**Kick-off memo: nitrogen flow controller**

Builders of deposition and etch tools need a thermal mass flow controller for nitrogen, so that a recipe gets the same flow whatever the line pressure does. We plan 3,000 a year.

**Duty.** The unit holds any flow up to 100 sccm (standard cm³ a minute) from a 0–5 V setpoint and reports it as 0–5 V. It repeats within 1% of full scale and settles within 5 s. It works with 1 to 2.5 bar across it, at 18 to 40 °C, often with vacuum at the outlet. The supply can rise to 8 bar gauge, and the unit must then still hold and open. If the power fails, the gas must stop. Moving parts must not rub particles into the gas, and wetted parts must bear ultrasonic washing.

**What it fits.**
- Gas ends: 1/4 inch male face seal, 9/16-18 thread, on one axis 12.7 mm above the mounting face.
- Mounting: two M4 screws from below, on a diagonal 69 mm along and 18 mm across.
- Plug, from above: 20-way card-edge connector, two rows of ten at 2.54 mm, for a 1.6 mm board keyed at the seventh place. Its two M2.5 screws are 43.2 mm apart.
- Supply: ±15 V, 3 W at most.

**Room.** The bay is 35 mm wide and 140 mm high up to the plug, with up to 135 mm between the gas connections. Mass stays under 1 kg. A hand on the plug pushes or pulls with 80 N, which must not shift the reading.

**Cost and making.** Factory cost should stay under €280. We are a precision machining shop with a small clean room. Two fitters assemble and calibrate every unit, and the tooling budget covers five moulds at most.

# The design

## What the gas line asks

Full flow is 100 sccm of nitrogen, about 2.1 mg/s. An 8 bar gauge supply against a vacuum puts 9 bar across the valve, so I size for 10 bar (1 MPa). The opposite case is an inlet at 1 bar absolute with vacuum behind it, where full flow must still pass. For the hand on the plug I take 100 N.

## Measuring one part in twenty-six

A thermal sensor warms a tube with two windings and reads how the gas carries heat from one to the other. If all the gas went through the tube, it would take 2.1 mg/s x 1.04 J/gK x 34 K = 0.074 W. The windings give only about 0.13 W (0.065 W each), so the signal would bend badly. A small, fixed share must be measured instead.

A drilled restriction beside the sensor loses, because its pressure drop grows with the square of the flow and the share would drift. I use nine tubes with the sensor's own 0.5 mm bore. They are 20 mm long against 56 mm in the sensor, so the split is 9 x 56 / 20 = 25 to 1 and the sensor carries 3.8 sccm. Flow in the bypass tubes is well inside the laminar range, with a Reynolds number near 32.

The nine tubes are brazed into a 6 mm long holder that slides in behind the inlet fitting. One spring holds the holder on its step and the inlet screen on the fitting's end.

## A row on top of a solid block

The gas axis is only 12.7 mm up, so nothing large fits underneath. Side by side, the valve's 23 mm flange and the sensor's 23 mm foot need 46 mm, and the bay has 35. They therefore stand in a row on a block 76 x 28.5 x 31.5 mm. Sinking the coil into the block would protect it, but a block 80 mm high still weighs over 1 kg after boring.

The block is 316L, which bears washing and has no pores. Its passages are straight drillings from the top and the two ends.

## Keeping both ends of the heated span level

A temperature difference along the span looks like flow. An aluminium housing and lid, 8.4 mm thick together, therefore hold both bends of the tube, and foam pads stop convection round the windings. The legs stand free for 11 mm above the foot, so a small shift of the housing strains the welds little. The windings end on their own header, and no lead pulls on them.

## A valve that shuts itself without rubbing

A motor-driven needle stays where it is when power fails. A spring-closed solenoid shuts, so I choose that. A plunger sliding in its tube would shed particles, so this one hangs on a flat spring with 0.3 mm clear all round.

The orifice is 0.3 mm. In the low-pressure case it passes about 560 sccm (0.071 mm², discharge coefficient 0.7), over five times the need. A wider one would only add pressure force.

To open, the coil must overcome:
- the closing spring, 1.2 N;
- the guide spring over the 0.04 mm dent in the rubber, 0.04 x 23 N/mm = 0.9 N;
- 10 bar on the 0.78 mm contact circle, 0.5 N.

That is 2.6 N. I estimate a pull of 3.8 N with the coil hot. The pull should grow by 7 to 21 N/mm as the gap closes, and the guide spring's 23 N/mm keeps the plunger from snapping up. After 0.2 mm a collar stops on the sleeve, 0.3 mm before the plunger reaches the pole, so leftover magnetism cannot hold it.

An adjusting screw through the pole sets the closing force under gas. The fitters need not strip a unit to set it.

## Keeping the hand off the sensor

A board standing on the sensor housing would save two pieces, but every plug change would load the tube. Two aluminium pillars on the block carry the board instead. At 100 N each one bends under 50 N x 8.2 mm, about 5 MPa in its plain 6 x 8.8 mm section, and some 10 MPa in its 5 mm high toe.

A folded sheet cover would need separate plug posts and insulation round the card edge. Two moulded PC-ABS shells include both. One screw holds the cover, and a hole in its top serves the zero trimmer.

## Processes for 3,000 a year

- **Block:** milled from bar in four set-ups, then electropolished.
- **Round gas and magnet pieces:** turned, which gives concentric sealing faces. Plunger and pole are magnetic 430 and are annealed.
- **Foot, pillars and guide spring:** laser-cut, so their outlines are flat.
- **Housing and lid:** milled, with round pocket corners.
- **Shells and bobbin:** injection-moulded with draft. The valve's FKM tip is moulded into an undercut in its holder.
- **Sensor tube:** wound while straight, then bent.

The cost aim decides the seals. Metal gaskets inside the unit need finer seats and more clamping, and nitrogen does not demand them, so all eight internal seals are FKM O-rings. O-rings, the 40 micron screen, wave washers, header, inserts and screws are bought.

## Order of assembly

1. Braze the bypass, weld the pole into the sleeve and fit the adjusting screw from below.
2. Slide bypass, spring and screen into the block and screw in the fittings.
3. Build the sensor on its foot and screw it down.
4. Screw in the seat; lay in the plunger on its guide spring; add wave washer, closing spring and sleeve.
5. Leak-test, then stack flux washer, coil, pad, can, washers and nut.
6. Fit pillars and board, connect the leads, calibrate, and lower the cover.

## Check against the brief

- **Flow of 100 sccm at 1 bar:** met, with about 560 sccm of capacity.
- **0–5 V signals, 1% repeatability, 18–40 °C:** to be tested, as is a steady flow while the line pressure changes.
- **Settling in 5 s:** to be tested; I estimate 3.7 s at worst. Small setpoints may overshoot by some 7 sccm. Starting with 10 bar across the valve, outside the working range, may overshoot by 75 sccm. Both stay open: the buyer must say what the process bears, and if it is less, the board must open the valve more gently.
- **Holding 8 bar:** the thinnest part of the sleeve sees 1 x 4 / 0.5 = 8 MPa at 10 bar. Welds and seals are to be tested.
- **Opening at 8 bar:** to be tested; 3.8 N estimated against 2.6 N.
- **Shut without power:** the spring closes the valve with 1.2 N, but that the gas stops isn't shown until seat leakage is tested.
- **No rubbed particles:** to be tested. The plunger hangs clear of its tube, but the closing spring may brush its bore, and the collar touches the sleeve at full lift. The spring has only 0.09 mm a side in the pole; if it sheds, it must be made slimmer.
- **Washing:** not shown yet. The wetted metal pieces are all stainless, with nickel braze round the bypass tubes, but the FKM tip and O-rings, the guide spring and the thin sensor tube must be tried in the bath.
- **Mounting, gas ends and plug:** met at the given sizes. The gas ends are a short form, so a line piped for longer ends needs changing; I must ask the buyer whether 118.6 mm suits the lines.
- **3 W:** to be tested; 2.6 W estimated.
- **Size:** met, at 118.6 mm over the ends (135 allowed), 30 mm wide (35) and 127 mm high (140).
- **Mass:** met, at 820 g against 1 kg.
- **80 N on the plug:** to be tested, for the reading and for the cover when the plug's screws are tight.
- **Five moulds:** met, with four.
- **Two fitters:** to be tested on a first batch.
- **€280:** not costed; parts, moulds and fitters' hours must be added up before release. O-rings, straight drillings and laser-cut outlines serve it.

design.py (build123d, millimetres) builds the pieces and their assembly, and ends with product, the parts list, where each made piece names the folder of its shop programs. Its other words: bodies: what moves as one, the first standing still; joins: how the copies of a body hold; joints: a tree, each at 0 in the pose drawn; flexible: thin and springy; stops: copies that meet at the end of a range; springs: their two ends; order: each copy with the way it comes from, and how far; show: about six seconds of the product at work; in_place: wound, tied or threaded where it sits; yearly: how many are made in a year; spec: the ratings, loads, sizes and flows of such a product; harnesses: wires and cables with their ends, holds and runs, cut to length. Part 1 of 2:

FILE: design.py
"""Analog thermal mass flow controller, 100 sccm of nitrogen, normally closed. Gas flows from +x to -x."""
from math import cos, radians, sin, sqrt, tan

from build123d import *


PITCH = {2.5: 0.45, 3: 0.5, 4: 0.7, 5: 0.5, 6: 1}  # metric threads; the M5 is fine
CLEAR = {2.5: 2.7, 3: 3.4}  # clearance holes
EDGE, LEAD_IN = 0.3, 0.7  # broken edges; chamfer of a stud, in pitches

# Base block
BLOCK_L, BLOCK_W, BLOCK_H = 76, 28.5, 31.5
AXIS_Z = 12.7
MOUNT_M, MOUNT_DEPTH, MOUNTS = 4, 6, [(34.5, 9), (-34.5, -9)]  # MFC foot, 69 x 18 diagonal
PORT_D, PORT_PITCH, PORT_CORE = 14.29, 1.411, 12.9  # 9/16-18 UNF
PORT_THREAD, PORT_DEPTH, INLET_DEPTH = 12.2, 14.5, 21.5
PORT_GLAND_D, PORT_GLAND_H = 15.2, 2.6
SCREEN_D, SCREEN_OPEN, SCREEN_T = 12.7, 8, 1
BORE_D, BORE_MOUTH, PLENUM_D, PLENUM_DEPTH, GALLERY_D, GALLERY_DEPTH = 10, 11, 8, 40, 5, 56
DRILLING_D, FEED_R, OUTLET_Z = 2, 5.3, 15.5  # sensor taps, valve feed and outlet
TAP_GLAND_D, GLAND_H = 6.1, 1.15
SCREW_M, SCREW_DEPTH = 3, 6
SLIP = 0.05  # play of what slides into a bore

# O-rings, bore and cord
PORT_RING, SENSOR_RING, SEAT_RING, VALVE_RING = (12, 2), (3, 1.5), (4, 1), (15, 1.5)
BYPASS_RING, ADJUSTER_RING = (8, 1), (1.5, 1)
RING_GROOVE_W, RING_GAP = 1.3, 0.8  # room for a cord of 1

HEX_AF, HEX_L = 19.05, 8.6
END_L, END_NECK_D, END_NECK_L, THREAD_CHAMFER = 12.3, 12.2, 2.7, 1
GAS_BORE, BEAD_D, BEAD_H, BEAD_W = 4.6, 7.85, 0.4, 1.6
STUD_L = 10  # straight-thread O-ring stud, SAE J1926 size 6
INLET_TURN, OUTLET_TURN = 13, 22  # where the hexagons come tight

# Bypass
HOLDER_L, DRAW_M, DRAW_DEPTH = 6, 2.5, 3
TUBE_D, TUBE_L, TUBE_BORE, TUBE_CIRCLE, BRAZE_GAP = 1, 20, 0.5, 5.5, 0.05
TUBES = [(TUBE_CIRCLE / 2 * cos(radians(a)), TUBE_CIRCLE / 2 * sin(radians(a))) for a in range(0, 360, 40)]
BYPASS_SPRING_D, BYPASS_SPRING_WIRE, BYPASS_SPRING_FREE = 9.6, 0.8, 20

# Sensor, on the centre line of the card edge
CARD_X = 10.8
BORE_DEPTH = BLOCK_L / 2 - CARD_X + HOLDER_L / 2  # the bypass lies midway between the taps
SCREEN_X = BLOCK_L / 2 - STUD_L - SCREEN_T
BYPASS_SPRING_L = SCREEN_X - CARD_X - HOLDER_L / 2
FOOT_L, FOOT_W, FOOT_T = 29, 23, 3.9  # ground from 4 plate
FOOT_SCREWS = [(x, y) for y in (-8.5, 8.5) for x in (-10, 10)]
CAP_D, CAP_SPAN, CAP_H, CAP_R = 0.8, 20, 15, 2.5
LEGS = [(-CAP_SPAN / 2, 0), (CAP_SPAN / 2, 0)]
WINDING_D, WINDING_L, WINDING_OHMS, TAIL_D = 1, 4, 190, 0.2
HOUSING_H, HOUSING_T, LID_T, LEDGE_L, LEDGE_T = 25, 5, 3.4, 13, 2
POCKET_L, POCKET_H, POCKET_R, POCKET_DEPTH = 12, 8, 2, 2.5
CHANNEL_W, CHANNEL_DEPTH, PAD_T, PAD_PLAY = 1.5, 0.45, 2, 0.2
NEST_W, NEST_DEPTH, FREE_LEG = 3, 1.3, 11  # slots round the legs, and for the header's bar
HEADER_Z, PIN_PITCH, PIN_W, PIN_TAIL, PIN_OUT, PIN_SLOT_W, PIN_SLOT_DEPTH = 22.5, 2.54, 0.64, 3, 6, 10, 0.8
CLAMP_M, LID_SCREWS, LEDGE_SCREWS = 2.5, [(-4.5, 6), (4.5, 6), (-10.5, 20), (10.5, 20)], [(-3.5, 8.5), (3.5, 8.5)]
PIN_FOOT, PIN_TOP = HEADER_Z - PIN_PITCH / 2 - PIN_TAIL, HEADER_Z + PIN_PITCH / 2 + PIN_OUT

# Valve; heights count from the block's top
VALVE_X, LIFT, POLE_GAP, DENT = -23, 0.2, 0.5, 0.04
CHAMBER_D, SPIGOT_D, GUIDE_DEPTH, VALVE_GLAND_D = 13, 15, 3, 18.8
SEAT_M, SEAT_AF, SEAT_HEAD, SEAT_STUD = 5, 7, 1.7, 5.8
SEAT_THREAD, SEAT_BORE_L, ORIFICE_D, LAND_D, NOZZLE_D, NOZZLE_H = 6.6, 6.2, 0.3, 0.7, 1.7, 0.5
TIP_D, TIP_T, TIP_KEY_D, TIP_KEY_T = 3, 1, 3.7, 0.5
TIP_AF, TIP_HEAD, TIP_M, TIP_STUD, TIP_SHANK = 5.5, 1.8, 3, 5.5, 0.8
GUIDE_D, GUIDE_T, GUIDE_HOLE = 14.9, 0.5, 3.1
SHIM_T = 0.3  # picked by depth gauge, 0.1 to 0.5 in steps of 0.05, so that the guide spring lies flat; the adjuster takes up the rest
ARM_PITCH, ARM_SLOT, ARM_R, ARM_SWEEPS = 1.3, 0.5, 3.7, (120, 120, 50)
PLUNGER_D, PLUNGER_L, PLUNGER_AF, PLUNGER_THREAD = 7.4, 21.5, 8, 6
HUB_D, HUB_H, COLLAR_D, VENT_D = 5, 0.6, 10, 1.5
SPRING_D, SPRING_WIRE, SPRING_FREE, SPRING_HOLE, SPRING_DEPTH = 3, 0.35, 13.5, 3.3, 8
ADJUSTER_M, ADJUSTER_L, ADJUSTER_THREAD, ADJUSTER_SUNK, ADJUSTER_SEAL, DRIVE_W, DRIVE_DEPTH = 3, 43, 13, 3, 2, 1, 0.8
POLE_BORE, POLE_THREAD, SEAL_BORE, SEAL_BORE_L = 3.1, 5, 3.175, 10  # the seal's bore is reamed 1/8 inch
FLANGE_W, FLANGE_D, FLANGE_T, BOSS_H = 23, 31, 4, 7.5
FLANGE_SCREWS = [(x, y) for x in (-8.5, 8.5) for y in (-8.5, 8.5)]
SLEEVE_D, SLEEVE_BORE, SLEEVE_H = 9, 8, 22
POLE_M, POLE_STUD, NUT_H, WASHER_D, WASHER_BORE, WASHER_T = 6, 9, 6, 18, 6.4, 1.6
COIL_WAVE, GUIDE_WAVE, WAVE_T, WAVE_H = (16, 10.2), (14.7, 12.7), 0.2, 0.8  # outside and bore; 1.2 and 1.8 high when free
YOKE_HOLE, FLUX_T = 9.3, 4
CAN_D, CAN_BORE, CAN_H, CAN_TOP, NOTCH_W, NOTCH_H, NOTCH_TURN = 22, 20, 38, 3, 5, 8, 45
BOBBIN_D, BOBBIN_L, BOBBIN_BORE, BARREL_D, CHEEK_T, CHEEK_DRAFT = 19.6, 33.6, 9.3, 11.2, 1, 0.1
COIL_D, COIL_TURNS, COIL_WIRE, COIL_OHMS, COIL_PAD_BORE = 19, 2750, 0.18, 90, 10
RELIEF = {3: (2.3, 0.9), 6: (4.6, 1.6)}  # thread reliefs: diameter, width
POLE_FACE = PLUNGER_L - GUIDE_DEPTH + POLE_GAP
POLE_L = BOSS_H + FLUX_T + CAN_H + WAVE_H - SLEEVE_H  # nut (1.5 Nm) and washer seat on it; only the wave washer pulls on the tube
SPIGOT_L = GUIDE_DEPTH - WAVE_H  # the flange seats on the block, and a wave washer holds the guide spring's rim
CHAMBER_DEPTH = GUIDE_DEPTH + GUIDE_T + SHIM_T + TIP_HEAD - DENT + NOZZLE_H + SEAT_HEAD
SEAT_GLAND_D = SEAT_RING[0] + 2 * RING_GAP
SPRING_L = SPRING_DEPTH + POLE_GAP + ADJUSTER_SUNK
COIL_L = BOBBIN_L - 2 * (CHEEK_T + CHEEK_DRAFT)

# Cover; heights count from the block's top
COVER_H, SHOULDER_R, BEVEL_W, BEVEL_DEPTH = 87, 8, 6.5, 2
BAND_H, BULGE = 15, 1.5
SEAM_Y, SEAM_GAP = -3.25, 1
WALL, DRAFT, LIP_T, LAP, LAP_PLAY = 2.4, 0.6, 1.1, 2, 0.15
GATE_W, CORNER_R, RIB_T, RIB_H, RIB_SPAN = 5, 0.6, 1.5, 31, 10
GROOVES, GROOVE_W, GROOVE_DEPTH = (7, 13), 0.7, 0.35
CHEVRONS, CHEVRON_L = (-6.5, 23.5), 2.5
PAD_X, PAD_H = -15, 0.7
LABEL_L, LABEL_Y, LABEL_R = 55, 5.5, 2.5  # recess in the top, open to the rear
POST_SPAN, POST_D, POST_H = 43.2, 6.2, 7.5
INSERT_D, INSERT_L, INSERT_SUNK, INSERT_DEPTH = 3.5, 4, 0.5, 7
TAB_X = (-11.7, 30)  # root of the rear shell's tab, which closes the card slot
PILLAR_X, HEAD_D, TRIM_X, TRIM_D = -8, 6, 25.8, 3

# Board, with a card edge of 2 x 10 places at 2.54, keyed at the seventh
BOARD_Y, BOARD_T, TONGUE_W, TONGUE_TOP, FINGER_PITCH, KEY_PLACE, KEY_W = -7.2, 1.6, 27.5, 95.5, 2.54, 7, 2.3
BOARD_W, BOARD_FOOT, BOARD_TOP, KEY_DEPTH, SLOT_PLAY, SLOT_LEAD = 47.5, 14, 82.5, 10, 0.25, 1.2
KEY_X = (KEY_PLACE - 5.5) * FINGER_PITCH
POSTS = [(CARD_X + side * POST_SPAN / 2, BOARD_Y) for side in (-1, 1)]

# Two pillars carry the board and its plug, clear of the sensor; the first takes the cover screw
PILLARS, PILLAR_T, PILLAR_FRONT, PILLAR_BACK, PILLAR_THREAD = (PILLAR_X, 31), 6, -3.4, 5.4, 7.5
TOE_H, TOE_SCREWS = 5, [(0, -8.5), (0, 8.5)]
BOARD_M, BOARD_THREAD, LUGS = 2.5, 7.5, (25, 70)
PILLAR_L = COVER_H - WALL - SLIP  # the cover's rim lands on the block first
BOARD_SCREWS = [(CARD_X - x, z) for x in PILLARS for z in LUGS]  # seen from the side of the parts

UP = (Align.CENTER, Align.CENTER, Align.MIN)
CUT = Mode.SUBTRACT


def rod(d, z0, z1, mode=Mode.ADD):
    """A round feature on the z axis."""
    with Locations((0, 0, z0)):
        Cylinder(d / 2, z1 - z0, align=UP, mode=mode)


def point_length(d):
    return d / 2 / tan(radians(59))


def drilled(d, depth):
    """A blind hole toward -z, ending in the drill's point."""
    rod(d, -depth, 0, CUT)
    with Locations((0, 0, -depth - point_length(d))):
        Cone(0, d / 2, point_length(d), align=UP, mode=CUT)


def core_depth(m, depth):
    return depth + 3 * PITCH[m]


def tapped(m, depth):
    drilled(m - PITCH[m], core_depth(m, depth))
    rod(m, -depth, 0, CUT)


def ring_groove(bore, z):
    """The groove, about a height, for an O-ring that seals in a bore."""
    with BuildPart() as groove:
        rod(bore, z - RING_GROOVE_W / 2, z + RING_GROOVE_W / 2)
        rod(bore - 2 * RING_GAP, z - RING_GROOVE_W, z + RING_GROOVE_W, CUT)
    return groove.part


def rim(part, z):
    """The largest circular edge at a height."""
    return part.edges().filter_by(GeomType.CIRCLE).filter_by_position(Axis.Z, z - 0.01, z + 0.01).sort_by(SortBy.RADIUS)[-1]


def upright(y):
    """The plane at y that shows x and z; its normal points to the front."""
    return Plane.XZ.offset(-y)


def hex_chamfer(af):
    """Radius and height of both ends of the 30 degree chamfer on a hexagon's corners."""
    start, run = af / 2 - 0.1, af / 10
    return (start, 0), (start + run, run * tan(radians(30)))


def hexagon(af, h, chamfered=False):
    with BuildPart() as bar:
        with BuildSketch():
            RegularPolygon(af / 2, 6, major_radius=False)
        extrude(amount=h)
        if chamfered:
            (r0, _), (r1, rise) = hex_chamfer(af)
            with BuildSketch(Plane.XZ):
                Polygon((0, 0), (r0, 0), (r1, rise), (r1, h - rise), (r0, h), (0, h), align=None)
            revolve(axis=Axis.Z, mode=Mode.INTERSECT)
    return bar.part


# ---------------------------------------------------------------- gas path

def make_base_block():
    with BuildPart() as block:
        Box(BLOCK_L, BLOCK_W, BLOCK_H, align=UP)
        inlet, outlet = (Location((side * BLOCK_L / 2, 0, AXIS_Z), (0, side * 90, 0)) for side in (1, -1))
        with Locations(inlet, outlet):
            rod(PORT_GLAND_D, -PORT_GLAND_H, 0, CUT)
            rod(PORT_D, -PORT_THREAD, 0, CUT)
            rod(PORT_CORE, -PORT_DEPTH, 0, CUT)
        with Locations(inlet):
            rod(PORT_CORE, -INLET_DEPTH, 0, CUT)  # the bypass seal passes clear of the sensor tap
            with Locations((0, 0, -INLET_DEPTH)):
                CounterSinkHole(BORE_D / 2, BORE_MOUTH / 2, BORE_DEPTH - INLET_DEPTH, 60)
            drilled(PLENUM_D, PLENUM_DEPTH)
            drilled(GALLERY_D, GALLERY_DEPTH)
        with Locations((CARD_X, 0, BLOCK_H)):
            with Locations(*LEGS):
                rod(TAP_GLAND_D, -GLAND_H, 0, CUT)
                rod(DRILLING_D, AXIS_Z - BLOCK_H, 0, CUT)
            with Locations(*FOOT_SCREWS):
                tapped(SCREW_M, SCREW_DEPTH)
        with Locations((VALVE_X, 0, BLOCK_H)):
            rod(VALVE_GLAND_D, -GLAND_H, 0, CUT)
            rod(SPIGOT_D, -GUIDE_DEPTH - GUIDE_T, 0, CUT)
            rod(CHAMBER_D, -CHAMBER_DEPTH, 0, CUT)
            rod(SEAT_GLAND_D, -CHAMBER_DEPTH - RING_GROOVE_W, 0, CUT)
            rod(SEAT_M, -CHAMBER_DEPTH - SEAT_THREAD, 0, CUT)
            drilled(SEAT_M - PITCH[SEAT_M], BLOCK_H - OUTLET_Z)
            with Locations((FEED_R, 0)):
                rod(DRILLING_D, AXIS_Z - BLOCK_H, 0, CUT)
            with Locations(*FLANGE_SCREWS):
                tapped(SCREW_M, SCREW_DEPTH)
        with Locations(*[(x, 0, BLOCK_H) for x in PILLARS]), Locations(*TOE_SCREWS):
            tapped(SCREW_M, SCREW_DEPTH)
        with Locations(*[Location((x, y, 0), (180, 0, 0)) for x, y in MOUNTS]):
            tapped(MOUNT_M, MOUNT_DEPTH)
    return block.part


def make_fitting():
    face = HEX_L + END_L
    with BuildPart() as fitting:
        rod(PORT_D, -STUD_L, -PORT_GLAND_H)
        rod(PORT_D, HEX_L + END_NECK_L, face)
        chamfer([rim(fitting, -STUD_L), rim(fitting, face)], THREAD_CHAMFER)
        rod(PORT_RING[0], -PORT_GLAND_H, 0)
        add(hexagon(HEX_AF, HEX_L, chamfered=True))
        rod(END_NECK_D, HEX_L, HEX_L + END_NECK_L)
        with BuildSketch(Plane.XZ):
            with BuildLine():
                bead = ThreePointArc(((BEAD_D - BEAD_W) / 2, face), (BEAD_D / 2, face + BEAD_H), ((BEAD_D + BEAD_W) / 2, face))
                Line(bead @ 1, bead @ 0)
            make_face()
        revolve(axis=Axis.Z)
        Hole(GAS_BORE / 2)
    return fitting.part


def make_bypass_holder():
    """Slides in against the bore's step; a screw in its middle draws it out."""
    with BuildPart() as holder:
        rod(BORE_D - SLIP, 0, HOLDER_L)
        chamfer(rim(holder, 0), EDGE)
        add(ring_groove(BORE_D, HOLDER_L / 2), mode=CUT)
        with Locations((0, 0, HOLDER_L)):
            tapped(DRAW_M, DRAW_DEPTH)
        with Locations(*TUBES):
            Hole((TUBE_D + BRAZE_GAP) / 2)
    return holder.part


def make_bypass_tube():
    return make_ring(TUBE_D, TUBE_BORE, TUBE_L)


def make_bypass_spring():
    """Holds the bypass on its step, and the screen on the end of the inlet fitting."""
    return make_ring(BYPASS_SPRING_D, BYPASS_SPRING_D - 2 * BYPASS_SPRING_WIRE, BYPASS_SPRING_L)


# ---------------------------------------------------------------- sensor

def make_sensor_foot():
    with BuildPart() as foot:
        Box(FOOT_L, FOOT_W, FOOT_T, align=UP)
        with Locations(*LEGS):
            Hole((CAP_D + BRAZE_GAP) / 2)
        with Locations(*FOOT_SCREWS):
            Hole(CLEAR[SCREW_M] / 2)
        with Locations(*LEDGE_SCREWS):
            Hole(CLAMP_M / 2)
    return foot.part


def make_capillary():
    """Nine bypass tubes of 20 against its length of 56 split the flow 25 to 1."""
    x = CAP_SPAN / 2
    with BuildPart() as capillary:
        with BuildLine(Plane.XZ):
            FilletPolyline((-x, -FOOT_T), (-x, CAP_H), (x, CAP_H), (x, -FOOT_T), radius=CAP_R)
        with BuildSketch(Plane((-x, 0, -FOOT_T))):
            Circle(CAP_D / 2)
            Circle(TUBE_BORE / 2, mode=CUT)
        sweep()
    return capillary.part


def make_sensor_winding():
    """Heater and thermometer in one: 165 turns of nickel-iron wire, whose own ends run up to two pins of the header."""
    with BuildPart() as winding:
        Cylinder(WINDING_D / 2, WINDING_L, rotation=(0, 90, 0))
        with GridLocations(PIN_PITCH, 0, 2, 1):
            rod(TAIL_D, 0, PIN_FOOT - CAP_H)
        Cylinder(CAP_D / 2, WINDING_L, rotation=(0, 90, 0), mode=CUT)
    return winding.part


def clamp_half(thickness):
    """A plate behind y = 0 that takes one pad and half of capillary and header. The tube's bends are bedded, its legs stand free."""
    with BuildPart() as half:
        Box(FOOT_L, thickness, HOUSING_H, align=(Align.CENTER, Align.MIN, Align.MIN))
        with BuildSketch(Plane.XZ):
            RectangleRounded(CAP_SPAN + CHANNEL_W, 2 * CAP_H + CHANNEL_W, CAP_R + CHANNEL_W / 2)
            RectangleRounded(CAP_SPAN - CHANNEL_W, 2 * CAP_H - CHANNEL_W, CAP_R - CHANNEL_W / 2, mode=CUT)
        extrude(amount=-CHANNEL_DEPTH, mode=CUT)
        with BuildSketch(Plane.XZ):
            with Locations(*LEGS):
                SlotOverall(2 * FREE_LEG, NEST_W, rotation=90)
            with Locations((0, HEADER_Z)):
                SlotOverall(POCKET_L, NEST_W)
        extrude(amount=-NEST_DEPTH, mode=CUT)
        with BuildSketch(Plane.XZ), Locations((0, CAP_H)):
            RectangleRounded(POCKET_L, POCKET_H, POCKET_R)
        extrude(amount=-POCKET_DEPTH, mode=CUT)
        with Locations((0, 0, CAP_H)):
            Box(PIN_SLOT_W, 2 * PIN_SLOT_DEPTH, HOUSING_H, align=UP, mode=CUT)
    return half.part


def make_sensor_housing():
    with BuildPart() as housing:
        add(clamp_half(HOUSING_T))
        with Locations((0, HOUSING_T, 0)):
            Box(LEDGE_L, FOOT_W / 2 - HOUSING_T, LEDGE_T, align=(Align.CENTER, Align.MIN, Align.MIN))
        with Locations(*LEDGE_SCREWS):
            Hole(CLEAR[CLAMP_M] / 2)
        with Locations(Plane.XZ), Locations(*LID_SCREWS):
            Hole(CLAMP_M / 2)
    return housing.part


def make_sensor_lid():
    with BuildPart() as lid:
        add(clamp_half(LID_T))
        with Locations(Plane.XZ), Locations(*LID_SCREWS):
            Hole(CLEAR[CLAMP_M] / 2)
    return lid.part


def make_insulation_pad():
    with BuildPart() as pad:
        with BuildSketch():
            RectangleRounded(POCKET_L - PAD_PLAY, POCKET_H - PAD_PLAY, POCKET_R)
        extrude(amount=PAD_T)
    return pad.part


# ---------------------------------------------------------------- valve

def make_valve_seat():
    with BuildPart() as seat:
        rod(SEAT_M, -SEAT_STUD, -RING_GROOVE_W)
        chamfer(rim(seat, -SEAT_STUD), PITCH[SEAT_M])
        rod(SEAT_RING[0], -RING_GROOVE_W, 0)
        add(hexagon(SEAT_AF, SEAT_HEAD))
        with Locations((0, 0, SEAT_HEAD)):
            Cone(NOZZLE_D / 2, LAND_D / 2, NOZZLE_H, align=UP)
        with Locations(Location((0, 0, -SEAT_STUD), (180, 0, 0))):
            drilled(DRILLING_D, SEAT_BORE_L)
        Hole(ORIFICE_D / 2)
    return seat.part


def make_tip_holder():
    neck_d, neck_l = RELIEF[TIP_M]
    with BuildPart() as holder:
        with Locations((0, 0, -TIP_HEAD)):
            add(hexagon(TIP_AF, TIP_HEAD))
            add(make_valve_tip(), mode=CUT)
        rod(TIP_M, 0, TIP_SHANK)
        rod(neck_d, TIP_SHANK, TIP_SHANK + neck_l)
        rod(TIP_M, TIP_SHANK + neck_l, TIP_STUD)
        chamfer(rim(holder, TIP_STUD), PITCH[TIP_M])
    return holder.part


def make_valve_tip():
    """90 Shore A, which the closing spring's 1.2 N dents by 0.04. Its rim is keyed into the holder's undercut."""
    with BuildPart() as tip:
        rod(TIP_D, 0, TIP_T)
        rod(TIP_KEY_D, TIP_T - TIP_KEY_T, TIP_T)
    return tip.part


def make_guide_spring():
    """Three spiral arms, 23 N/mm together. The magnet's pull grows by 7 to 21 N/mm, so the plunger never snaps up."""
    with BuildSketch() as slot:
        with BuildLine():
            start, heading = (ARM_R - ARM_PITCH / 2, ARM_PITCH / sqrt(12)), (0, 1)
            for n, angle in enumerate(ARM_SWEEPS):
                arc = JernArc(start, heading, ARM_R + n * ARM_PITCH, angle)
                start, heading = arc @ 1, arc % 1
            offset(amount=ARM_SLOT / 2)
        make_face()
    with BuildPart() as spring:
        with BuildSketch():
            Circle(GUIDE_D / 2)
            Circle(GUIDE_HOLE / 2, mode=CUT)
            with PolarLocations(0, 3):
                add(slot.sketch, mode=CUT)
        extrude(amount=GUIDE_T)
    return spring.part


def make_plunger():
    """Hangs in the guide spring, clear of the sleeve all round."""
    with BuildPart() as plunger:
        rod(HUB_D, 0, HUB_H)
        rod(COLLAR_D, HUB_H, GUIDE_DEPTH)  # stops on the sleeve before the pole is reached
        rod(PLUNGER_D, GUIDE_DEPTH, PLUNGER_L)
        chamfer(rim(plunger, PLUNGER_L), EDGE)
        rod(SPRING_HOLE, PLUNGER_L - SPRING_DEPTH, PLUNGER_L, CUT)
        with Locations(Rot(180, 0, 0)):
            tapped(TIP_M, PLUNGER_THREAD)
        Hole(VENT_D / 2)
        Box(2 * COLLAR_D, PLUNGER_AF, PLUNGER_L, align=UP, mode=Mode.INTERSECT)  # spanner flats
    return plunger.part


def make_closing_spring():
    return make_ring(SPRING_D, SPRING_D - 2 * SPRING_WIRE, SPRING_L)


def make_valve_sleeve():
    with BuildPart() as sleeve:
        with BuildSketch():
            Circle(FLANGE_D / 2)
            Rectangle(FLANGE_W, FLANGE_W, mode=Mode.INTERSECT)
        extrude(amount=FLANGE_T)
        rod(SPIGOT_D - SLIP, -SPIGOT_L, 0)
        rod(SPIGOT_D, FLANGE_T, BOSS_H)
        rod(SLEEVE_D, BOSS_H, SLEEVE_H)
        rod(CHAMBER_D, -SPIGOT_L, LIFT, CUT)
        Hole(SLEEVE_BORE / 2)
        with Locations(*FLANGE_SCREWS):
            Hole(CLEAR[SCREW_M] / 2)
    return sleeve.part


def make_pole():
    face, (neck_d, neck_l) = POLE_FACE - SLEEVE_H, RELIEF[POLE_M]
    with BuildPart() as pole:
        rod(SLEEVE_BORE - SLIP, face, 0)
        chamfer(rim(pole, face), EDGE)
        rod(SLEEVE_D, 0, POLE_L)
        rod(neck_d, POLE_L, POLE_L + neck_l)
        rod(POLE_M, POLE_L + neck_l, POLE_L + POLE_STUD)
        chamfer(rim(pole, POLE_L + POLE_STUD), LEAD_IN * PITCH[POLE_M])
        Hole(ADJUSTER_M / 2)
        rod(POLE_BORE, face, POLE_L + POLE_STUD - POLE_THREAD, CUT)
        rod(SEAL_BORE, face, face + SEAL_BORE_L, CUT)
    return pole.part


def make_adjusting_screw():
    """Sets the closing spring from 0 to 2.6 N, under gas. It is screwed in from the pole's face, and can't leave upward."""
    with BuildPart() as adjuster:
        rod(ADJUSTER_M, 0, ADJUSTER_L)
        chamfer(rim(adjuster, ADJUSTER_L), EDGE)
        add(ring_groove(SEAL_BORE, ADJUSTER_SEAL), mode=CUT)
        with Locations((0, 0, ADJUSTER_L)):
            Box(DRIVE_W, ADJUSTER_M, 2 * DRIVE_DEPTH, mode=CUT)
    return adjuster.part


def make_flux_washer():
    return make_ring(CAN_D, YOKE_HOLE, FLUX_T)


def make_bobbin():
    half = BOBBIN_L / 2
    mouth = BOBBIN_BORE / 2 + half * tan(radians(DRAFT))
    with BuildPart() as bobbin:
        with BuildSketch(Plane.XZ):
            Polygon((BOBBIN_BORE / 2, 0), (BARREL_D / 2, 0), (BARREL_D / 2, COIL_L / 2), (BOBBIN_D / 2, half - CHEEK_T),
                    (BOBBIN_D / 2, half), (mouth, half), align=None)
            mirror(about=Plane.XZ)
        revolve(axis=Axis.Z)
    return bobbin.part


def make_valve_coil():
    """Hot and at full drive it pulls with 3.8 N where the tip leaves the seat; springs and 10 bar take 2.6 N."""
    return make_ring(COIL_D, BARREL_D, COIL_L)


def make_coil_pad():
    """Squeezed by 30% between can and bobbin."""
    return make_ring(COIL_D, COIL_PAD_BORE, PAD_T)


def make_coil_can():
    with BuildPart() as can:
        rod(CAN_D, 0, CAN_H)
        chamfer(rim(can, CAN_H), EDGE)
        rod(CAN_BORE, 0, CAN_H - CAN_TOP, CUT)
        Hole(YOKE_HOLE / 2)
        with BuildSketch(Plane.YZ):
            SlotOverall(2 * NOTCH_H, NOTCH_W, rotation=90)
        extrude(amount=CAN_D, mode=CUT)
    return can.part


# ---------------------------------------------------------------- board and cover

def make_board():
    with BuildPart() as board:
        with BuildSketch() as outline:
            with Locations((0, BOARD_FOOT)):
                Rectangle(BOARD_W, BOARD_TOP - BOARD_FOOT, align=UP[1:])
                Rectangle(TONGUE_W, TONGUE_TOP - BOARD_FOOT, align=UP[1:])
            with Locations((KEY_X, TONGUE_TOP)):
                Rectangle(KEY_W, 2 * KEY_DEPTH, mode=CUT)
            fillet(outline.vertices(), 2 * EDGE)
            with Locations(*BOARD_SCREWS):
                Circle(CLEAR[BOARD_M] / 2, mode=CUT)
        extrude(amount=BOARD_T)
    return board.part


def make_pillar():
    lug_y = BOARD_Y + BOARD_T / 2
    with BuildPart() as pillar:
        with BuildSketch(Plane.YZ):
            Rectangle(FOOT_W, TOE_H, align=UP[1:])
            with Locations((PILLAR_FRONT, 0)):
                Rectangle(PILLAR_BACK - PILLAR_FRONT, PILLAR_L, align=Align.MIN)
            with Locations(*[(lug_y, z) for z in LUGS]):
                Rectangle(PILLAR_T, PILLAR_T, align=(Align.MIN, Align.CENTER))
            chamfer(vertices().sort_by_distance((PILLAR_BACK, PILLAR_L))[0], WALL)
        extrude(amount=PILLAR_T / 2, both=True)
        with Locations(*TOE_SCREWS):
            Hole(CLEAR[SCREW_M] / 2)
        with Locations(upright(lug_y)), Locations(*[(0, z) for z in LUGS]):
            tapped(BOARD_M, BOARD_THREAD)
        with Locations((0, 0, PILLAR_L)):
            tapped(SCREW_M, PILLAR_THREAD)
    return pillar.part


def cover_outline(inset, foot):
    """The cover from the front: a round shoulder over the valve, a bevel over the inlet."""
    x, top = BLOCK_L / 2 - inset, COVER_H - inset
    with BuildSketch() as outline:
        Polygon((-x, foot), (x, foot), (x, COVER_H - BEVEL_W), (x - BEVEL_DEPTH * (1 - inset / BEVEL_W), top), (-x, top), align=None)
        fillet(outline.vertices().sort_by_distance((-x, top))[0], SHOULDER_R - inset)
    return outline.sketch


def round_floor(form):
    """Rounds a hollow where its floor meets the walls."""
    fillet([edge for edge in form.edges() if abs(edge.center().Y - SEAM_Y) > 2 * WALL and abs((edge % 0.5).Y) < 0.9 and edge.center().Z > 0
            and (abs(edge.center().X) > BLOCK_L / 2 - 2 * WALL or edge.center().Z > COVER_H - 2 * WALL)], CORNER_R)


def front_form(inset=0, foot=0):
    """The front shell as a solid, shrunk by inset."""
    depth = BLOCK_W / 2 + SEAM_Y - inset
    width = BEVEL_W - inset
    with BuildPart() as form:
        with BuildSketch(upright(SEAM_Y)):
            add(cover_outline(inset, foot))
        plain = extrude(amount=depth, taper=DRAFT)
        face = form.faces().sort_by(Axis.Y)[0]
        bevelled = [edge for edge in face.edges() if edge.center().X < CARD_X and edge.center().Z > BAND_H]
        chamfer(bevelled, width, width * BEVEL_DEPTH / BEVEL_W, reference=face)
        if inset == WALL:
            round_floor(form)
        split(plain, Plane.XY.offset(BAND_H - inset), Keep.BOTTOM, mode=Mode.ADD)  # the bevel ends above the band
    return form.part


def rear_form(inset=0, foot=0):
    depth = BLOCK_W / 2 - SEAM_Y - SEAM_GAP - inset
    with BuildPart() as form:
        for low, more in (foot, 0), (BAND_H + inset, BULGE):
            with BuildSketch(upright(SEAM_Y + SEAM_GAP)) as outline:
                add(cover_outline(inset, low))
            extrude(-outline.sketch.face(), amount=depth + more, taper=DRAFT)
        if inset == WALL:
            round_floor(form)
    return form.part


def flow_band(form, face_y):
    """What two grooves round a shell and the chevrons between them take away."""
    low, high = GROOVES
    with BuildPart() as band:
        with BuildSketch(*[Plane((0, face_y, z), x_dir=(1, 0, 0), z_dir=(0, -face_y, 0)) for z in GROOVES]):
            Rectangle(BLOCK_L + 2, GROOVE_W)
        extrude(amount=abs(face_y - SEAM_Y), taper=DRAFT)
        with BuildSketch(upright(face_y)), Locations(*[(x, 0) for x in CHEVRONS]):
            stroke = [(CHEVRON_L, low), (0, (low + high) / 2), (CHEVRON_L, high)]
            Polygon(*[(x + 0.4, z) for x, z in stroke], *[(x - 0.4, z) for x, z in stroke[::-1]], align=None)
        extrude(amount=GROOVE_DEPTH, both=True)
        add(form(GROOVE_DEPTH), mode=CUT)
    return band.part


def tab_outline(play=0):
    """The rear shell's tab from above, from behind the lap to the back of the board."""
    (left, right), half = TAB_X, TONGUE_W / 2 + SLOT_PLAY + play
    root, tip = SEAM_Y + SEAM_GAP, BOARD_Y + BOARD_T / 2 + SLOT_PLAY
    with BuildSketch() as tab:
        Polygon((left - play, root + LAP), (left - play, root), (CARD_X - half, tip), (CARD_X + half, tip),
                (right + play, root), (right + play, root + LAP), align=None)
    return tab.sketch


def slot_lead_in():
    """The funnel under the card slot, by which the cover finds the board."""
    with BuildPart() as funnel:
        with BuildSketch(Plane.YZ.offset(CARD_X)), Locations((BOARD_Y, COVER_H - WALL - EDGE)):
            Trapezoid(BOARD_T + 2 * (SLOT_PLAY + SLOT_LEAD + EDGE), SLOT_LEAD + EDGE, 45, align=UP[1:])
        extrude(amount=TONGUE_W / 2 + 2 * SLOT_PLAY, both=True)
    return funnel.part


def card_notch():
    """The room in the front shell's top for the card edge and the tab."""
    with BuildPart() as notch:
        with BuildSketch(Plane.XY.offset(COVER_H + PAD_H)):
            add(tab_outline(SLOT_PLAY))
            with Locations((CARD_X, BOARD_Y)):
                Rectangle(TONGUE_W + 4 * SLOT_PLAY, BOARD_T + 2 * SLOT_PLAY)
        extrude(amount=-2 * WALL)
        add(slot_lead_in())
    return notch.part


def make_front_shell():
    top = COVER_H + PAD_H
    with BuildPart() as shell:
        add(front_form())
        with BuildSketch(Plane.XY.offset(top)), Locations((PAD_X, SEAM_Y)):  # pad under the plug
            Rectangle(BLOCK_L / 2 - BEVEL_DEPTH - PAD_X, BLOCK_W / 2 - BEVEL_DEPTH + SEAM_Y, align=(Align.MIN, Align.MAX))
        extrude(amount=-2 * PAD_H)
        add(front_form(WALL, -WALL), mode=CUT)
        with BuildSketch(upright(SEAM_Y)):  # lip
            add(cover_outline(WALL - LIP_T, 0))
            add(cover_outline(WALL, 0), mode=CUT)
        extrude(amount=-SEAM_GAP - LAP)
        add(card_notch(), mode=CUT)
        with BuildSketch(Plane.XY.offset(top)), Locations(*POSTS):
            Circle(POST_D / 2)
        extrude(amount=POST_H, taper=DRAFT)
        with Locations((0, 0, top + POST_H)), Locations(*POSTS):
            rod(INSERT_D, -INSERT_DEPTH, 0, CUT)
        add(flow_band(front_form, -BLOCK_W / 2), mode=CUT)
    return shell.part


def rebate():
    """The room in the rear shell for the front shell's lip."""
    with BuildPart() as room:
        with BuildSketch(upright(SEAM_Y + SEAM_GAP)):
            add(cover_outline(WALL - LIP_T - LAP_PLAY, 0))
        extrude(amount=-LAP)
        with Locations((BLOCK_L / 2 - WALL, SEAM_Y + SEAM_GAP + LAP, 0)):  # clears the gate scar on the lip
            Box(2 * (LIP_T + LAP_PLAY), 2 * EDGE, GATE_W + 1, align=UP)
    return room.part


def slot_tab():
    with BuildPart() as tab:
        with BuildSketch(Plane.XY.offset(COVER_H)):
            add(tab_outline())
        extrude(amount=-2 * WALL)
        split(bisect_by=Plane(Location((0, SEAM_Y + SEAM_GAP, COVER_H - WALL), (-DRAFT, 0, 0))))  # carries on the ceiling's draft
        add(slot_lead_in(), mode=CUT)
    return tab.part


def pillar_ribs():
    """Two ribs lead the cover screw's pull into the rear wall."""
    back = BLOCK_W / 2 + BULGE - WALL
    with BuildPart() as ribs:
        with BuildSketch(upright(back)), Locations((PILLAR_X, PILLAR_L + EDGE)), GridLocations(RIB_SPAN, 0, 2, 1):
            Rectangle(RIB_T, RIB_H, align=(Align.CENTER, Align.MAX))
        extrude(amount=back - SEAM_Y - SEAM_GAP, taper=DRAFT)
    return ribs.part


def top_holes():
    """The cover screw's countersunk hole, and the hole over the zero trimmer."""
    sink = (HEAD_D - CLEAR[SCREW_M]) / 2
    with BuildPart() as holes:
        for x, d in (PILLAR_X, CLEAR[SCREW_M]), (TRIM_X, TRIM_D):
            with Locations((x, 0, COVER_H)):
                rod(d, -WALL - EDGE, 0)
        with Locations((PILLAR_X, 0, COVER_H - sink)):
            Cone(CLEAR[SCREW_M] / 2, HEAD_D / 2, sink, align=UP)
    return holes.part


def label_recess():
    with BuildPart() as recess:
        with BuildSketch(Plane.XY.offset(COVER_H)), Locations((0, LABEL_Y)):
            RectangleRounded(LABEL_L, BLOCK_W, LABEL_R, align=UP[1:])
        extrude(amount=-WALL)
        split(bisect_by=Plane(Location((0, LABEL_Y, COVER_H - GROOVE_DEPTH), (-DRAFT, 0, 0))))
    return recess.part


def make_rear_shell():
    with BuildPart() as shell:
        add(rear_form())
        add(rear_form(WALL, -WALL), mode=CUT)
        add(pillar_ribs())
        add(rebate(), mode=CUT)
        add(slot_tab())
        add([top_holes(), label_recess()], mode=CUT)
        add(flow_band(rear_form, BLOCK_W / 2), mode=CUT)
    return shell.part


# ---------------------------------------------------------------- standard parts

def make_ring(d, bore, length):
    with BuildPart() as ring:
        rod(d, 0, length)
        Hole(bore / 2)
    return ring.part


def make_o_ring(bore, cord):
    with BuildPart() as ring:
        Torus((bore + cord) / 2, cord / 2)
    return ring.part


def make_inlet_screen():
    with BuildPart() as screen:
        rod(SCREEN_D, 0, SCREEN_T)
        rod(SCREEN_OPEN, EDGE, SCREEN_T, CUT)
        with GridLocations(1.6, 1.6, 3, 3):
            Box(1.3, 1.3, SCREEN_T, align=UP, mode=CUT)
    return screen.part


def make_header_pins():
    with BuildPart() as pins:
        with Locations((0, 0, PIN_FOOT - HEADER_Z)), GridLocations(PIN_PITCH, 0, 4, 1):
            Box(PIN_W, PIN_W, PIN_TOP - PIN_FOOT, align=UP)
    return pins.part


def make_header_bar():
    with BuildPart() as bar:
        Box(4 * PIN_PITCH, PIN_PITCH, PIN_PITCH)
        add(make_header_pins(), mode=CUT)
    return bar.part


def make_cap_screw(m, length, head_d, key):
    with BuildPart() as screw:
        rod(m, -length, 0)
        rod(head_d, 0, m)
        chamfer([rim(screw, m), rim(screw, -length)], m / 10)
        with Locations((0, 0, 0.45 * m)):
            add(hexagon(key, m), mode=CUT)
    return screw.part


def cross_recess(span, top):
    with BuildPart() as recess:
        with BuildSketch(Plane.XZ, Plane.YZ):
            Polygon((-span / 2, top), (-span / 6, top - span / 2), (span / 6, top - span / 2), (span / 2, top), align=None)
        extrude(amount=span / 8, both=True)
    return recess.part


def make_pan_screw():
    with BuildPart() as screw:
        rod(BOARD_M, -8, 0)
        rod(5, 0, 2.1)
        fillet(rim(screw, 2.1), 1)
        add(cross_recess(2.8, 2.1), mode=CUT)
    return screw.part


def make_cover_screw():
    sink = (HEAD_D - SCREW_M) / 2
    with BuildPart() as screw:
        rod(SCREW_M, -8, -sink)
        with Locations((0, 0, -sink)):
            Cone(SCREW_M / 2, HEAD_D / 2, sink, align=UP)
        add(cross_recess(3.4, 0), mode=CUT)
    return screw.part


def make_wave_washer(outside, bore):
    rise = (WAVE_H - WAVE_T) / 2
    turns = [radians(a) for a in range(0, 360, 10)]
    rims = [Edge.make_spline([(d / 2 * cos(a), d / 2 * sin(a), rise + rise * cos(3 * a)) for a in turns], periodic=True)
            for d in (bore, outside)]
    with BuildPart() as washer:
        extrude(Face.make_surface_from_curves(*rims), amount=WAVE_T, dir=(0, 0, 1))
    return washer.part


def make_coil_nut():
    with BuildPart() as nut:
        add(hexagon(10, NUT_H, chamfered=True))
        rod(14.2, 0, 1.1)
        with Locations((0, 0, 1.1)):
            Cone(7.1, 4.9, 0.8, align=UP)
        Hole(POLE_M / 2)
    return nut.part


def make_lock_nut():
    with BuildPart() as nut:
        add(hexagon(5.5, 2.4, chamfered=True))
        Hole(ADJUSTER_M / 2)
    return nut.part


# ---------------------------------------------------------------- assembly

SENSOR_Z = BLOCK_H + FOOT_T
COIL_Z = BOSS_H + FLUX_T
SHIM_Z = -GUIDE_DEPTH - GUIDE_T - SHIM_T
ADJUSTER_Z = POLE_FACE + ADJUSTER_SUNK


def on_valve(z):
    return (VALVE_X, 0, BLOCK_H + z)

if __name__ == "__main__":
    top, sensor = Pos(0, 0, BLOCK_H), Pos(CARD_X, 0, SENSOR_Z)
    along_x, to_front = Rot(0, 90, 0), Rot(90, 0, 0)
    bypass = Pos(CARD_X, 0, AXIS_Z) * along_x
    ports = [Pos(side * BLOCK_L / 2, 0, AXIS_Z) * Rot(30 - turn, side * 90, 0) for side, turn in ((1, INLET_TURN), (-1, OUTLET_TURN))]
    fitting, tube, winding, pad = make_fitting(), make_bypass_tube(), make_sensor_winding(), make_insulation_pad()
    short_screw, long_screw = (make_cap_screw(SCREW_M, length, 5.5, 2.5) for length in (8, 10))
    housing_screw, pan_screw = make_cap_screw(CLAMP_M, 5, 4.5, 2), make_pan_screw()
    pillar, insert = make_pillar(), make_ring(INSERT_D, CLAMP_M, INSERT_L).mirror(Plane.XY)
    assembly = Compound(children=[
        Pos() * make_base_block(),  # Base block-1
        *[port * fitting for port in ports],  # Fitting
        *[port * Pos(0, 0, -PORT_GLAND_H / 2) * make_o_ring(*PORT_RING) for port in ports],  # Port O-ring
        Pos(SCREEN_X, 0, AXIS_Z) * along_x * make_inlet_screen(),  # Inlet screen-1
        bypass * Pos(0, 0, -HOLDER_L / 2) * make_bypass_holder(),  # Bypass holder-1
        bypass * make_o_ring(*BYPASS_RING),  # Bypass O-ring-1
        bypass * Pos(0, 0, HOLDER_L / 2) * make_bypass_spring(),  # Bypass spring-1
        *[bypass * Pos(x, y, -TUBE_L / 2) * tube for x, y in TUBES],  # Bypass tube
        *[top * Pos(CARD_X + x, y, -GLAND_H / 2) * make_o_ring(*SENSOR_RING) for x, y in LEGS],  # Sensor O-ring
        top * Pos(CARD_X, 0, 0) * make_sensor_foot(),  # Sensor foot-1
        sensor * make_capillary(),  # Capillary-1
        *[sensor * Pos(side * PIN_PITCH, 0, CAP_H) * winding for side in (1, -1)],  # Sensor winding
        sensor * Pos(0, 0, HEADER_Z) * make_header_bar(),  # Header bar-1
        sensor * Pos(0, 0, HEADER_Z) * make_header_pins(),  # Header pins-1
        sensor * make_sensor_housing(),  # Sensor housing-1
        sensor * Rot(0, 0, 180) * make_sensor_lid(),  # Sensor lid-1
        *[sensor * Rot(0, 0, turn) * Pos(0, POCKET_DEPTH, CAP_H) * to_front * pad for turn in (0, 180)],  # Insulation pad
        *[sensor * Pos(x, -LID_T, z) * to_front * pan_screw for x, z in LID_SCREWS],  # Lid screw
        *[sensor * Pos(x, y, 0) * short_screw for x, y in FOOT_SCREWS],  # Foot screw
        *[sensor * Pos(x, y, LEDGE_T) * housing_screw for x, y in LEDGE_SCREWS],  # Housing screw
        Pos(on_valve(-CHAMBER_DEPTH - RING_GROOVE_W / 2)) * make_o_ring(*SEAT_RING),  # Seat O-ring-1
        Pos(on_valve(-CHAMBER_DEPTH)) * Rot(0, 0, 30) * make_valve_seat(),  # Valve seat-1
        Pos(on_valve(SHIM_Z - TIP_HEAD)) * make_valve_tip(),  # Valve tip-1
        Pos(on_valve(SHIM_Z)) * make_tip_holder(),  # Tip holder-1
        Pos(on_valve(SHIM_Z)) * make_ring(HUB_D, GUIDE_HOLE, SHIM_T),  # Tip shim-1
        Pos(on_valve(-GUIDE_DEPTH - GUIDE_T)) * make_guide_spring(),  # Guide spring-1
        Pos(on_valve(-GUIDE_DEPTH)) * make_wave_washer(*GUIDE_WAVE),  # Guide wave washer-1
        Pos(on_valve(-GUIDE_DEPTH)) * make_plunger(),  # Plunger-1
        Pos(on_valve(ADJUSTER_Z - SPRING_L)) * make_closing_spring(),  # Closing spring-1
        Pos(on_valve(-GLAND_H / 2)) * make_o_ring(*VALVE_RING),  # Valve O-ring-1
        Pos(on_valve(0)) * make_valve_sleeve(),  # Valve sleeve-1
        Pos(on_valve(SLEEVE_H)) * make_pole(),  # Pole-1
        Pos(on_valve(ADJUSTER_Z)) * make_adjusting_screw(),  # Adjusting screw-1
        Pos(on_valve(ADJUSTER_Z + ADJUSTER_SEAL)) * make_o_ring(*ADJUSTER_RING),  # Adjuster O-ring-1
        Pos(on_valve(SLEEVE_H + POLE_L + POLE_STUD)) * make_lock_nut(),  # Lock nut-1
        *[Pos(on_valve(FLANGE_T)) * Pos(x, y, 0) * short_screw for x, y in FLANGE_SCREWS],  # Flange screw
        Pos(on_valve(BOSS_H)) * make_flux_washer(),  # Flux washer-1
        Pos(on_valve(COIL_Z + BOBBIN_L / 2)) * make_bobbin(),  # Bobbin-1
        Pos(on_valve(COIL_Z + CHEEK_T + CHEEK_DRAFT)) * make_valve_coil(),  # Valve coil-1
        Pos(on_valve(COIL_Z + BOBBIN_L)) * make_coil_pad(),  # Coil pad-1
        Pos(on_valve(COIL_Z)) * Rot(0, 0, NOTCH_TURN) * make_coil_can(),  # Coil can-1
        Pos(on_valve(COIL_Z + CAN_H)) * make_wave_washer(*COIL_WAVE),  # Wave washer-1
        Pos(on_valve(SLEEVE_H + POLE_L)) * make_ring(WASHER_D, WASHER_BORE, WASHER_T),  # Coil washer-1
        Pos(on_valve(SLEEVE_H + POLE_L + WASHER_T)) * make_coil_nut(),  # Coil nut-1
        *[top * Pos(x, 0, 0) * pillar for x in PILLARS],  # Pillar
        *[top * Pos(x, y, TOE_H) * long_screw for x in PILLARS for _, y in TOE_SCREWS],  # Pillar screw
        top * Pos(CARD_X, BOARD_Y - BOARD_T / 2, 0) * Rot(0, 0, 180) * to_front * make_board(),  # Board-1
        *[top * Pos(CARD_X - x, BOARD_Y - BOARD_T / 2, z) * to_front * pan_screw for x, z in BOARD_SCREWS],  # Board screw
        top * make_front_shell(),  # Front shell-1
        top * make_rear_shell(),  # Rear shell-1
        *[top * Pos(x, y, COVER_H + PAD_H + POST_H - INSERT_SUNK) * insert for x, y in POSTS],  # Post insert
        top * Pos(PILLAR_X, 0, COVER_H) * make_cover_screw(),  # Cover screw-1
    ])


def copies(name, count):
    return [f"{name}-{n + 1}" for n in range(count)]


def thread(male, d, start, end, pitch=None):
    """A thread between two points, or two heights on the z axis."""
    start, end = (p if isinstance(p, tuple) else (0, 0, p) for p in (start, end))
    return {"male": male, "d": d, "pitch": pitch or PITCH[d], "from": start, "to": end}


def put(names, way=None, travel=30):
    step = {"put": [names] if isinstance(names, str) else names}
    return step | {"from": way, "travel": travel} if way else step


def o_ring(size):
    return {"bought": "ORING {}x{}".format(*size), "material": "rubber FKM", "finish": "black rubber"}


ABOVE, BELOW, RIGHT, LEFT, FRONT, BACK = (0, 0, 1), (0, 0, -1), (1, 0, 0), (-1, 0, 0), (0, -1, 0), (0, 1, 0)
STAINLESS, MAGNETIC = ("stainless steel 316L", "stainless steel"), ("stainless steel 430", "stainless steel")
ALUMINIUM, YOKE_STEEL = ("aluminium 6061-T6", "aluminium"), ("free-cutting steel 11SMnPb30", "nickel")
MADE = {
    **dict.fromkeys(["Base block", "Fitting", "Bypass holder", "Bypass tube", "Sensor foot", "Capillary",
                     "Valve seat", "Tip holder", "Valve sleeve", "Adjusting screw"], STAINLESS),
    "Sensor housing": ALUMINIUM, "Sensor lid": ALUMINIUM, **dict.fromkeys(["Insulation pad", "Coil pad"], ("foam", "white foam")),
    "Valve tip": ("rubber FKM", "black rubber"), "Plunger": MAGNETIC, "Pole": MAGNETIC,
    "Guide spring": ("stainless spring steel 301", "stainless steel"),
    **dict.fromkeys(["Closing spring", "Bypass spring"], ("stainless steel 304", "stainless steel")),
    "Flux washer": YOKE_STEEL, "Coil can": YOKE_STEEL,
    "Bobbin": ("PBT-GF30", "white plastic"), "Valve coil": ("copper winding", "copper"),
    "Pillar": ALUMINIUM, "Board": ("FR4", "#c9c79a plastic"),
    **dict.fromkeys(["Front shell", "Rear shell"], ("PC-ABS", "#232426 plastic")),
}
PIECES = {name: {"folder": name.lower().replace(" ", "_"), "material": material, "finish": finish}
          for name, (material, finish) in MADE.items()}
PIECES["Guide spring"]["flexible"] = True
PIECES["Base block"]["threads"] = [
    *[thread(False, PORT_D, (side * (BLOCK_L / 2 - PORT_GLAND_H), 0, AXIS_Z), (side * (BLOCK_L / 2 - PORT_THREAD), 0, AXIS_Z), PORT_PITCH)
      for side in (1, -1)],
    thread(False, SEAT_M, on_valve(-CHAMBER_DEPTH - RING_GROOVE_W), on_valve(-CHAMBER_DEPTH - SEAT_THREAD)),
    *[thread(False, MOUNT_M, (x, y, 0), (x, y, MOUNT_DEPTH)) for x, y in MOUNTS]]
PIECES["Fitting"]["threads"] = [thread(True, PORT_D, -PORT_GLAND_H, -STUD_L, PORT_PITCH),
                                thread(True, PORT_D, HEX_L + END_NECK_L, HEX_L + END_L, PORT_PITCH)]
PIECES["Valve seat"]["threads"] = [thread(True, SEAT_M, -RING_GROOVE_W, -SEAT_STUD)]
PIECES["Tip holder"]["threads"] = [thread(True, TIP_M, TIP_SHANK + RELIEF[TIP_M][1], TIP_STUD)]
PIECES["Plunger"]["threads"] = [thread(False, TIP_M, 0, PLUNGER_THREAD)]
PIECES["Pole"]["threads"] = [thread(True, POLE_M, POLE_L + RELIEF[POLE_M][1], POLE_L + POLE_STUD),
                             thread(False, ADJUSTER_M, POLE_L + POLE_STUD, POLE_L + POLE_STUD - POLE_THREAD)]
PIECES["Adjusting screw"]["threads"] = [thread(True, ADJUSTER_M, ADJUSTER_L, ADJUSTER_L - ADJUSTER_THREAD)]

TIP_X = BLOCK_L / 2 + HEX_L + END_L + BEAD_H
LEAD_WAY = Vector(1, 0, 0).rotate(Axis.Z, NOTCH_TURN)
LEAD_START = Vector(on_valve(COIL_Z + NOTCH_H / 2)) + LEAD_WAY * COIL_D / 2
SENSOR_WIRES = [("SENSE_UP", "orange"), ("SENSE_MID", "white"), ("SENSE_MID", "white"), ("SENSE_DOWN", "blue")]
HARNESSES = [
    {"name": "Sensor leads", "after": "Board screw-1",
     "ends": {"header": {"on": "Header pins-1", "by": "solder", "at": (CARD_X, 0, SENSOR_Z + PIN_TOP), "out": ABOVE,
                         "row": LEFT, "pitch": PIN_PITCH},
              "board": {"board": "Board-1", "ref": "J2"}},
     "runs": [["header", 30, "board"]],
     "wires": [[net, f"header.{pin}", f"board.{pin}", f"AWG30 PTFE {colour}", 0.02] for pin, (net, colour) in enumerate(SENSOR_WIRES, 1)]},
    {"name": "Coil leads", "after": "Board screw-1",
     "ends": {"coil": {"on": "Valve coil-1", "by": "lead", "at": LEAD_START, "out": LEAD_WAY,
                       "row": LEAD_WAY.rotate(Axis.Z, 90), "pitch": 1.5},
              "board": {"board": "Board-1", "ref": "J4"}},
     "holds": {"tie": {"tie": "Pillar-1", "at": (PILLAR_X, PILLAR_BACK + 1.5, SENSOR_Z + HOUSING_H + 5), "along": ABOVE}},
     "runs": [{"via": ["coil", 26, "tie"], "cover": "sleeve"}, ["tie", 30, "board"]],
     "wires": [["+15V", "coil.1", "board.1", "AWG28 PTFE red", 0.14], ["VALVE", "coil.2", "board.2", "AWG28 PTFE black", 0.14]]}]

product = {
    "name": "Thermal mass flow controller, 100 sccm",
    "yearly": 3000,
    "pieces": PIECES | {
        "Port O-ring": o_ring(PORT_RING), "Sensor O-ring": o_ring(SENSOR_RING),
        "Seat O-ring": o_ring(SEAT_RING), "Valve O-ring": o_ring(VALVE_RING),
        "Bypass O-ring": o_ring(BYPASS_RING), "Adjuster O-ring": o_ring(ADJUSTER_RING),
        "Inlet screen": {"bought": "rimmed filter mesh disc 12.7 x 1, 316L, 40 micron", "material": STAINLESS[0], "finish": STAINLESS[1], "grams": 0.3},
        "Sensor winding": {"bought": f"enamelled nickel-iron resistance wire 0.025 x 470, {WINDING_OHMS} ohm, 0.065 W",
                           "material": "nickel-iron", "finish": "copper", "grams": 0.002},  # only the wire is bought, and is wound here
        "Header bar": {"bought": "solder pin strip, 4 square pins of 0.64 at 2.54", "material": "PBT-GF30", "finish": "black plastic", "grams": 0.08},
        "Header pins": {"bought": "solder pin strip, 4 square pins of 0.64 at 2.54", "material": "brass, gold flash", "finish": "gold", "grams": 0.16},
        "Lid screw": {"bought": "ISO7045 M2.5x8"}, "Foot screw": {"bought": "ISO4762 M3x8"},
        "Housing screw": {"bought": "ISO4762 M2.5x5"}, "Flange screw": {"bought": "ISO4762 M3x8"},
        "Pillar screw": {"bought": "ISO4762 M3x10"}, "Lock nut": {"bought": "ISO4032 M3"},
        "Guide wave washer": {"bought": "wave spring washer for bearing 696, 14.7 x 12.7 x 0.2, stainless, 20 N",
                              "material": "stainless spring steel 301", "finish": STAINLESS[1], "grams": 0.07, "flexible": True},
        "Tip shim": {"bought": f"shim ring {GUIDE_HOLE} x {HUB_D} x {SHIM_T}, stainless 316L", "material": STAINLESS[0], "finish": STAINLESS[1], "grams": 0.02},
        "Wave washer": {"bought": "wave spring washer 10 x 16 x 0.2, for 10 mm shaft, 30 N", "material": "spring steel",
                        "finish": "bright steel", "grams": 0.19, "flexible": True},
        "Coil washer": {"bought": "large or penny washer ISO7093 M6, 18 x 1.6, zinc steel", "material": "steel", "finish": "zinc steel", "grams": 2.8},
        "Coil nut": {"bought": "flange nut M6, smooth, class 8, zinc plated, DIN 6923", "material": "steel, class 8", "finish": "zinc steel",
                     "grams": 3.8, "threads": [thread(False, POLE_M, 0, NUT_H)]},
        "Board screw": {"bought": "ISO7045 M2.5x8"}, "Post insert": {"bought": "INSERT M2.5x4"},
        "Cover screw": {"bought": "countersunk cross-recess screw JIS B1111 M3x8", "material": "steel", "finish": "blackened steel",
                        "grams": 0.5, "threads": [thread(True, SCREW_M, (SCREW_M - HEAD_D) / 2, -8)]}},
    "bodies": {"frame": ["Base block-1"], "plunger": ["Plunger-1", "Tip holder-1", "Tip shim-1", "Valve tip-1"]},
    "joins": [
        *[[name, "Bypass holder-1", "braze"] for name in copies("Bypass tube", len(TUBES))],  # nickel braze, in vacuum
        ["Capillary-1", "Sensor foot-1", "weld"],  # pulsed laser, round the tube's ends under the foot
        ["Capillary-1", "Sensor housing-1", "glue"], ["Header bar-1", "Sensor housing-1", "glue"],  # heat-conducting epoxy
        *[[name, "Header pins-1", "solder"] for name in copies("Sensor winding", 2)],
        *[[name, "Capillary-1", "glue"] for name in copies("Sensor winding", 2)],  # wound on and varnished
        ["Valve tip-1", "Tip holder-1", "overmould"],
        ["Pole-1", "Valve sleeve-1", "weld"],  # laser weld without filler
        ["Valve coil-1", "Bobbin-1", "glue"],  # wound on and impregnated
        *[[name, "Front shell-1", "press"] for name in copies("Post insert", 2)],  # knurled, and melted in
        ["Front shell-1", "Rear shell-1", "glue"]],  # solvent cement in the lap
    "joints": [{"name": "valve", "type": "slide",  # nothing slides, the guide spring flexes
                "on": "frame", "moves": "plunger", "at": on_valve(COIL_Z), "axis": ABOVE, "range": [0, LIFT]}],
    "stops": [{"joint": "valve", "at": 0, "between": ["Valve tip-1", "Valve seat-1"]},
              {"joint": "valve", "at": LIFT, "between": ["Plunger-1", "Valve sleeve-1"]}],
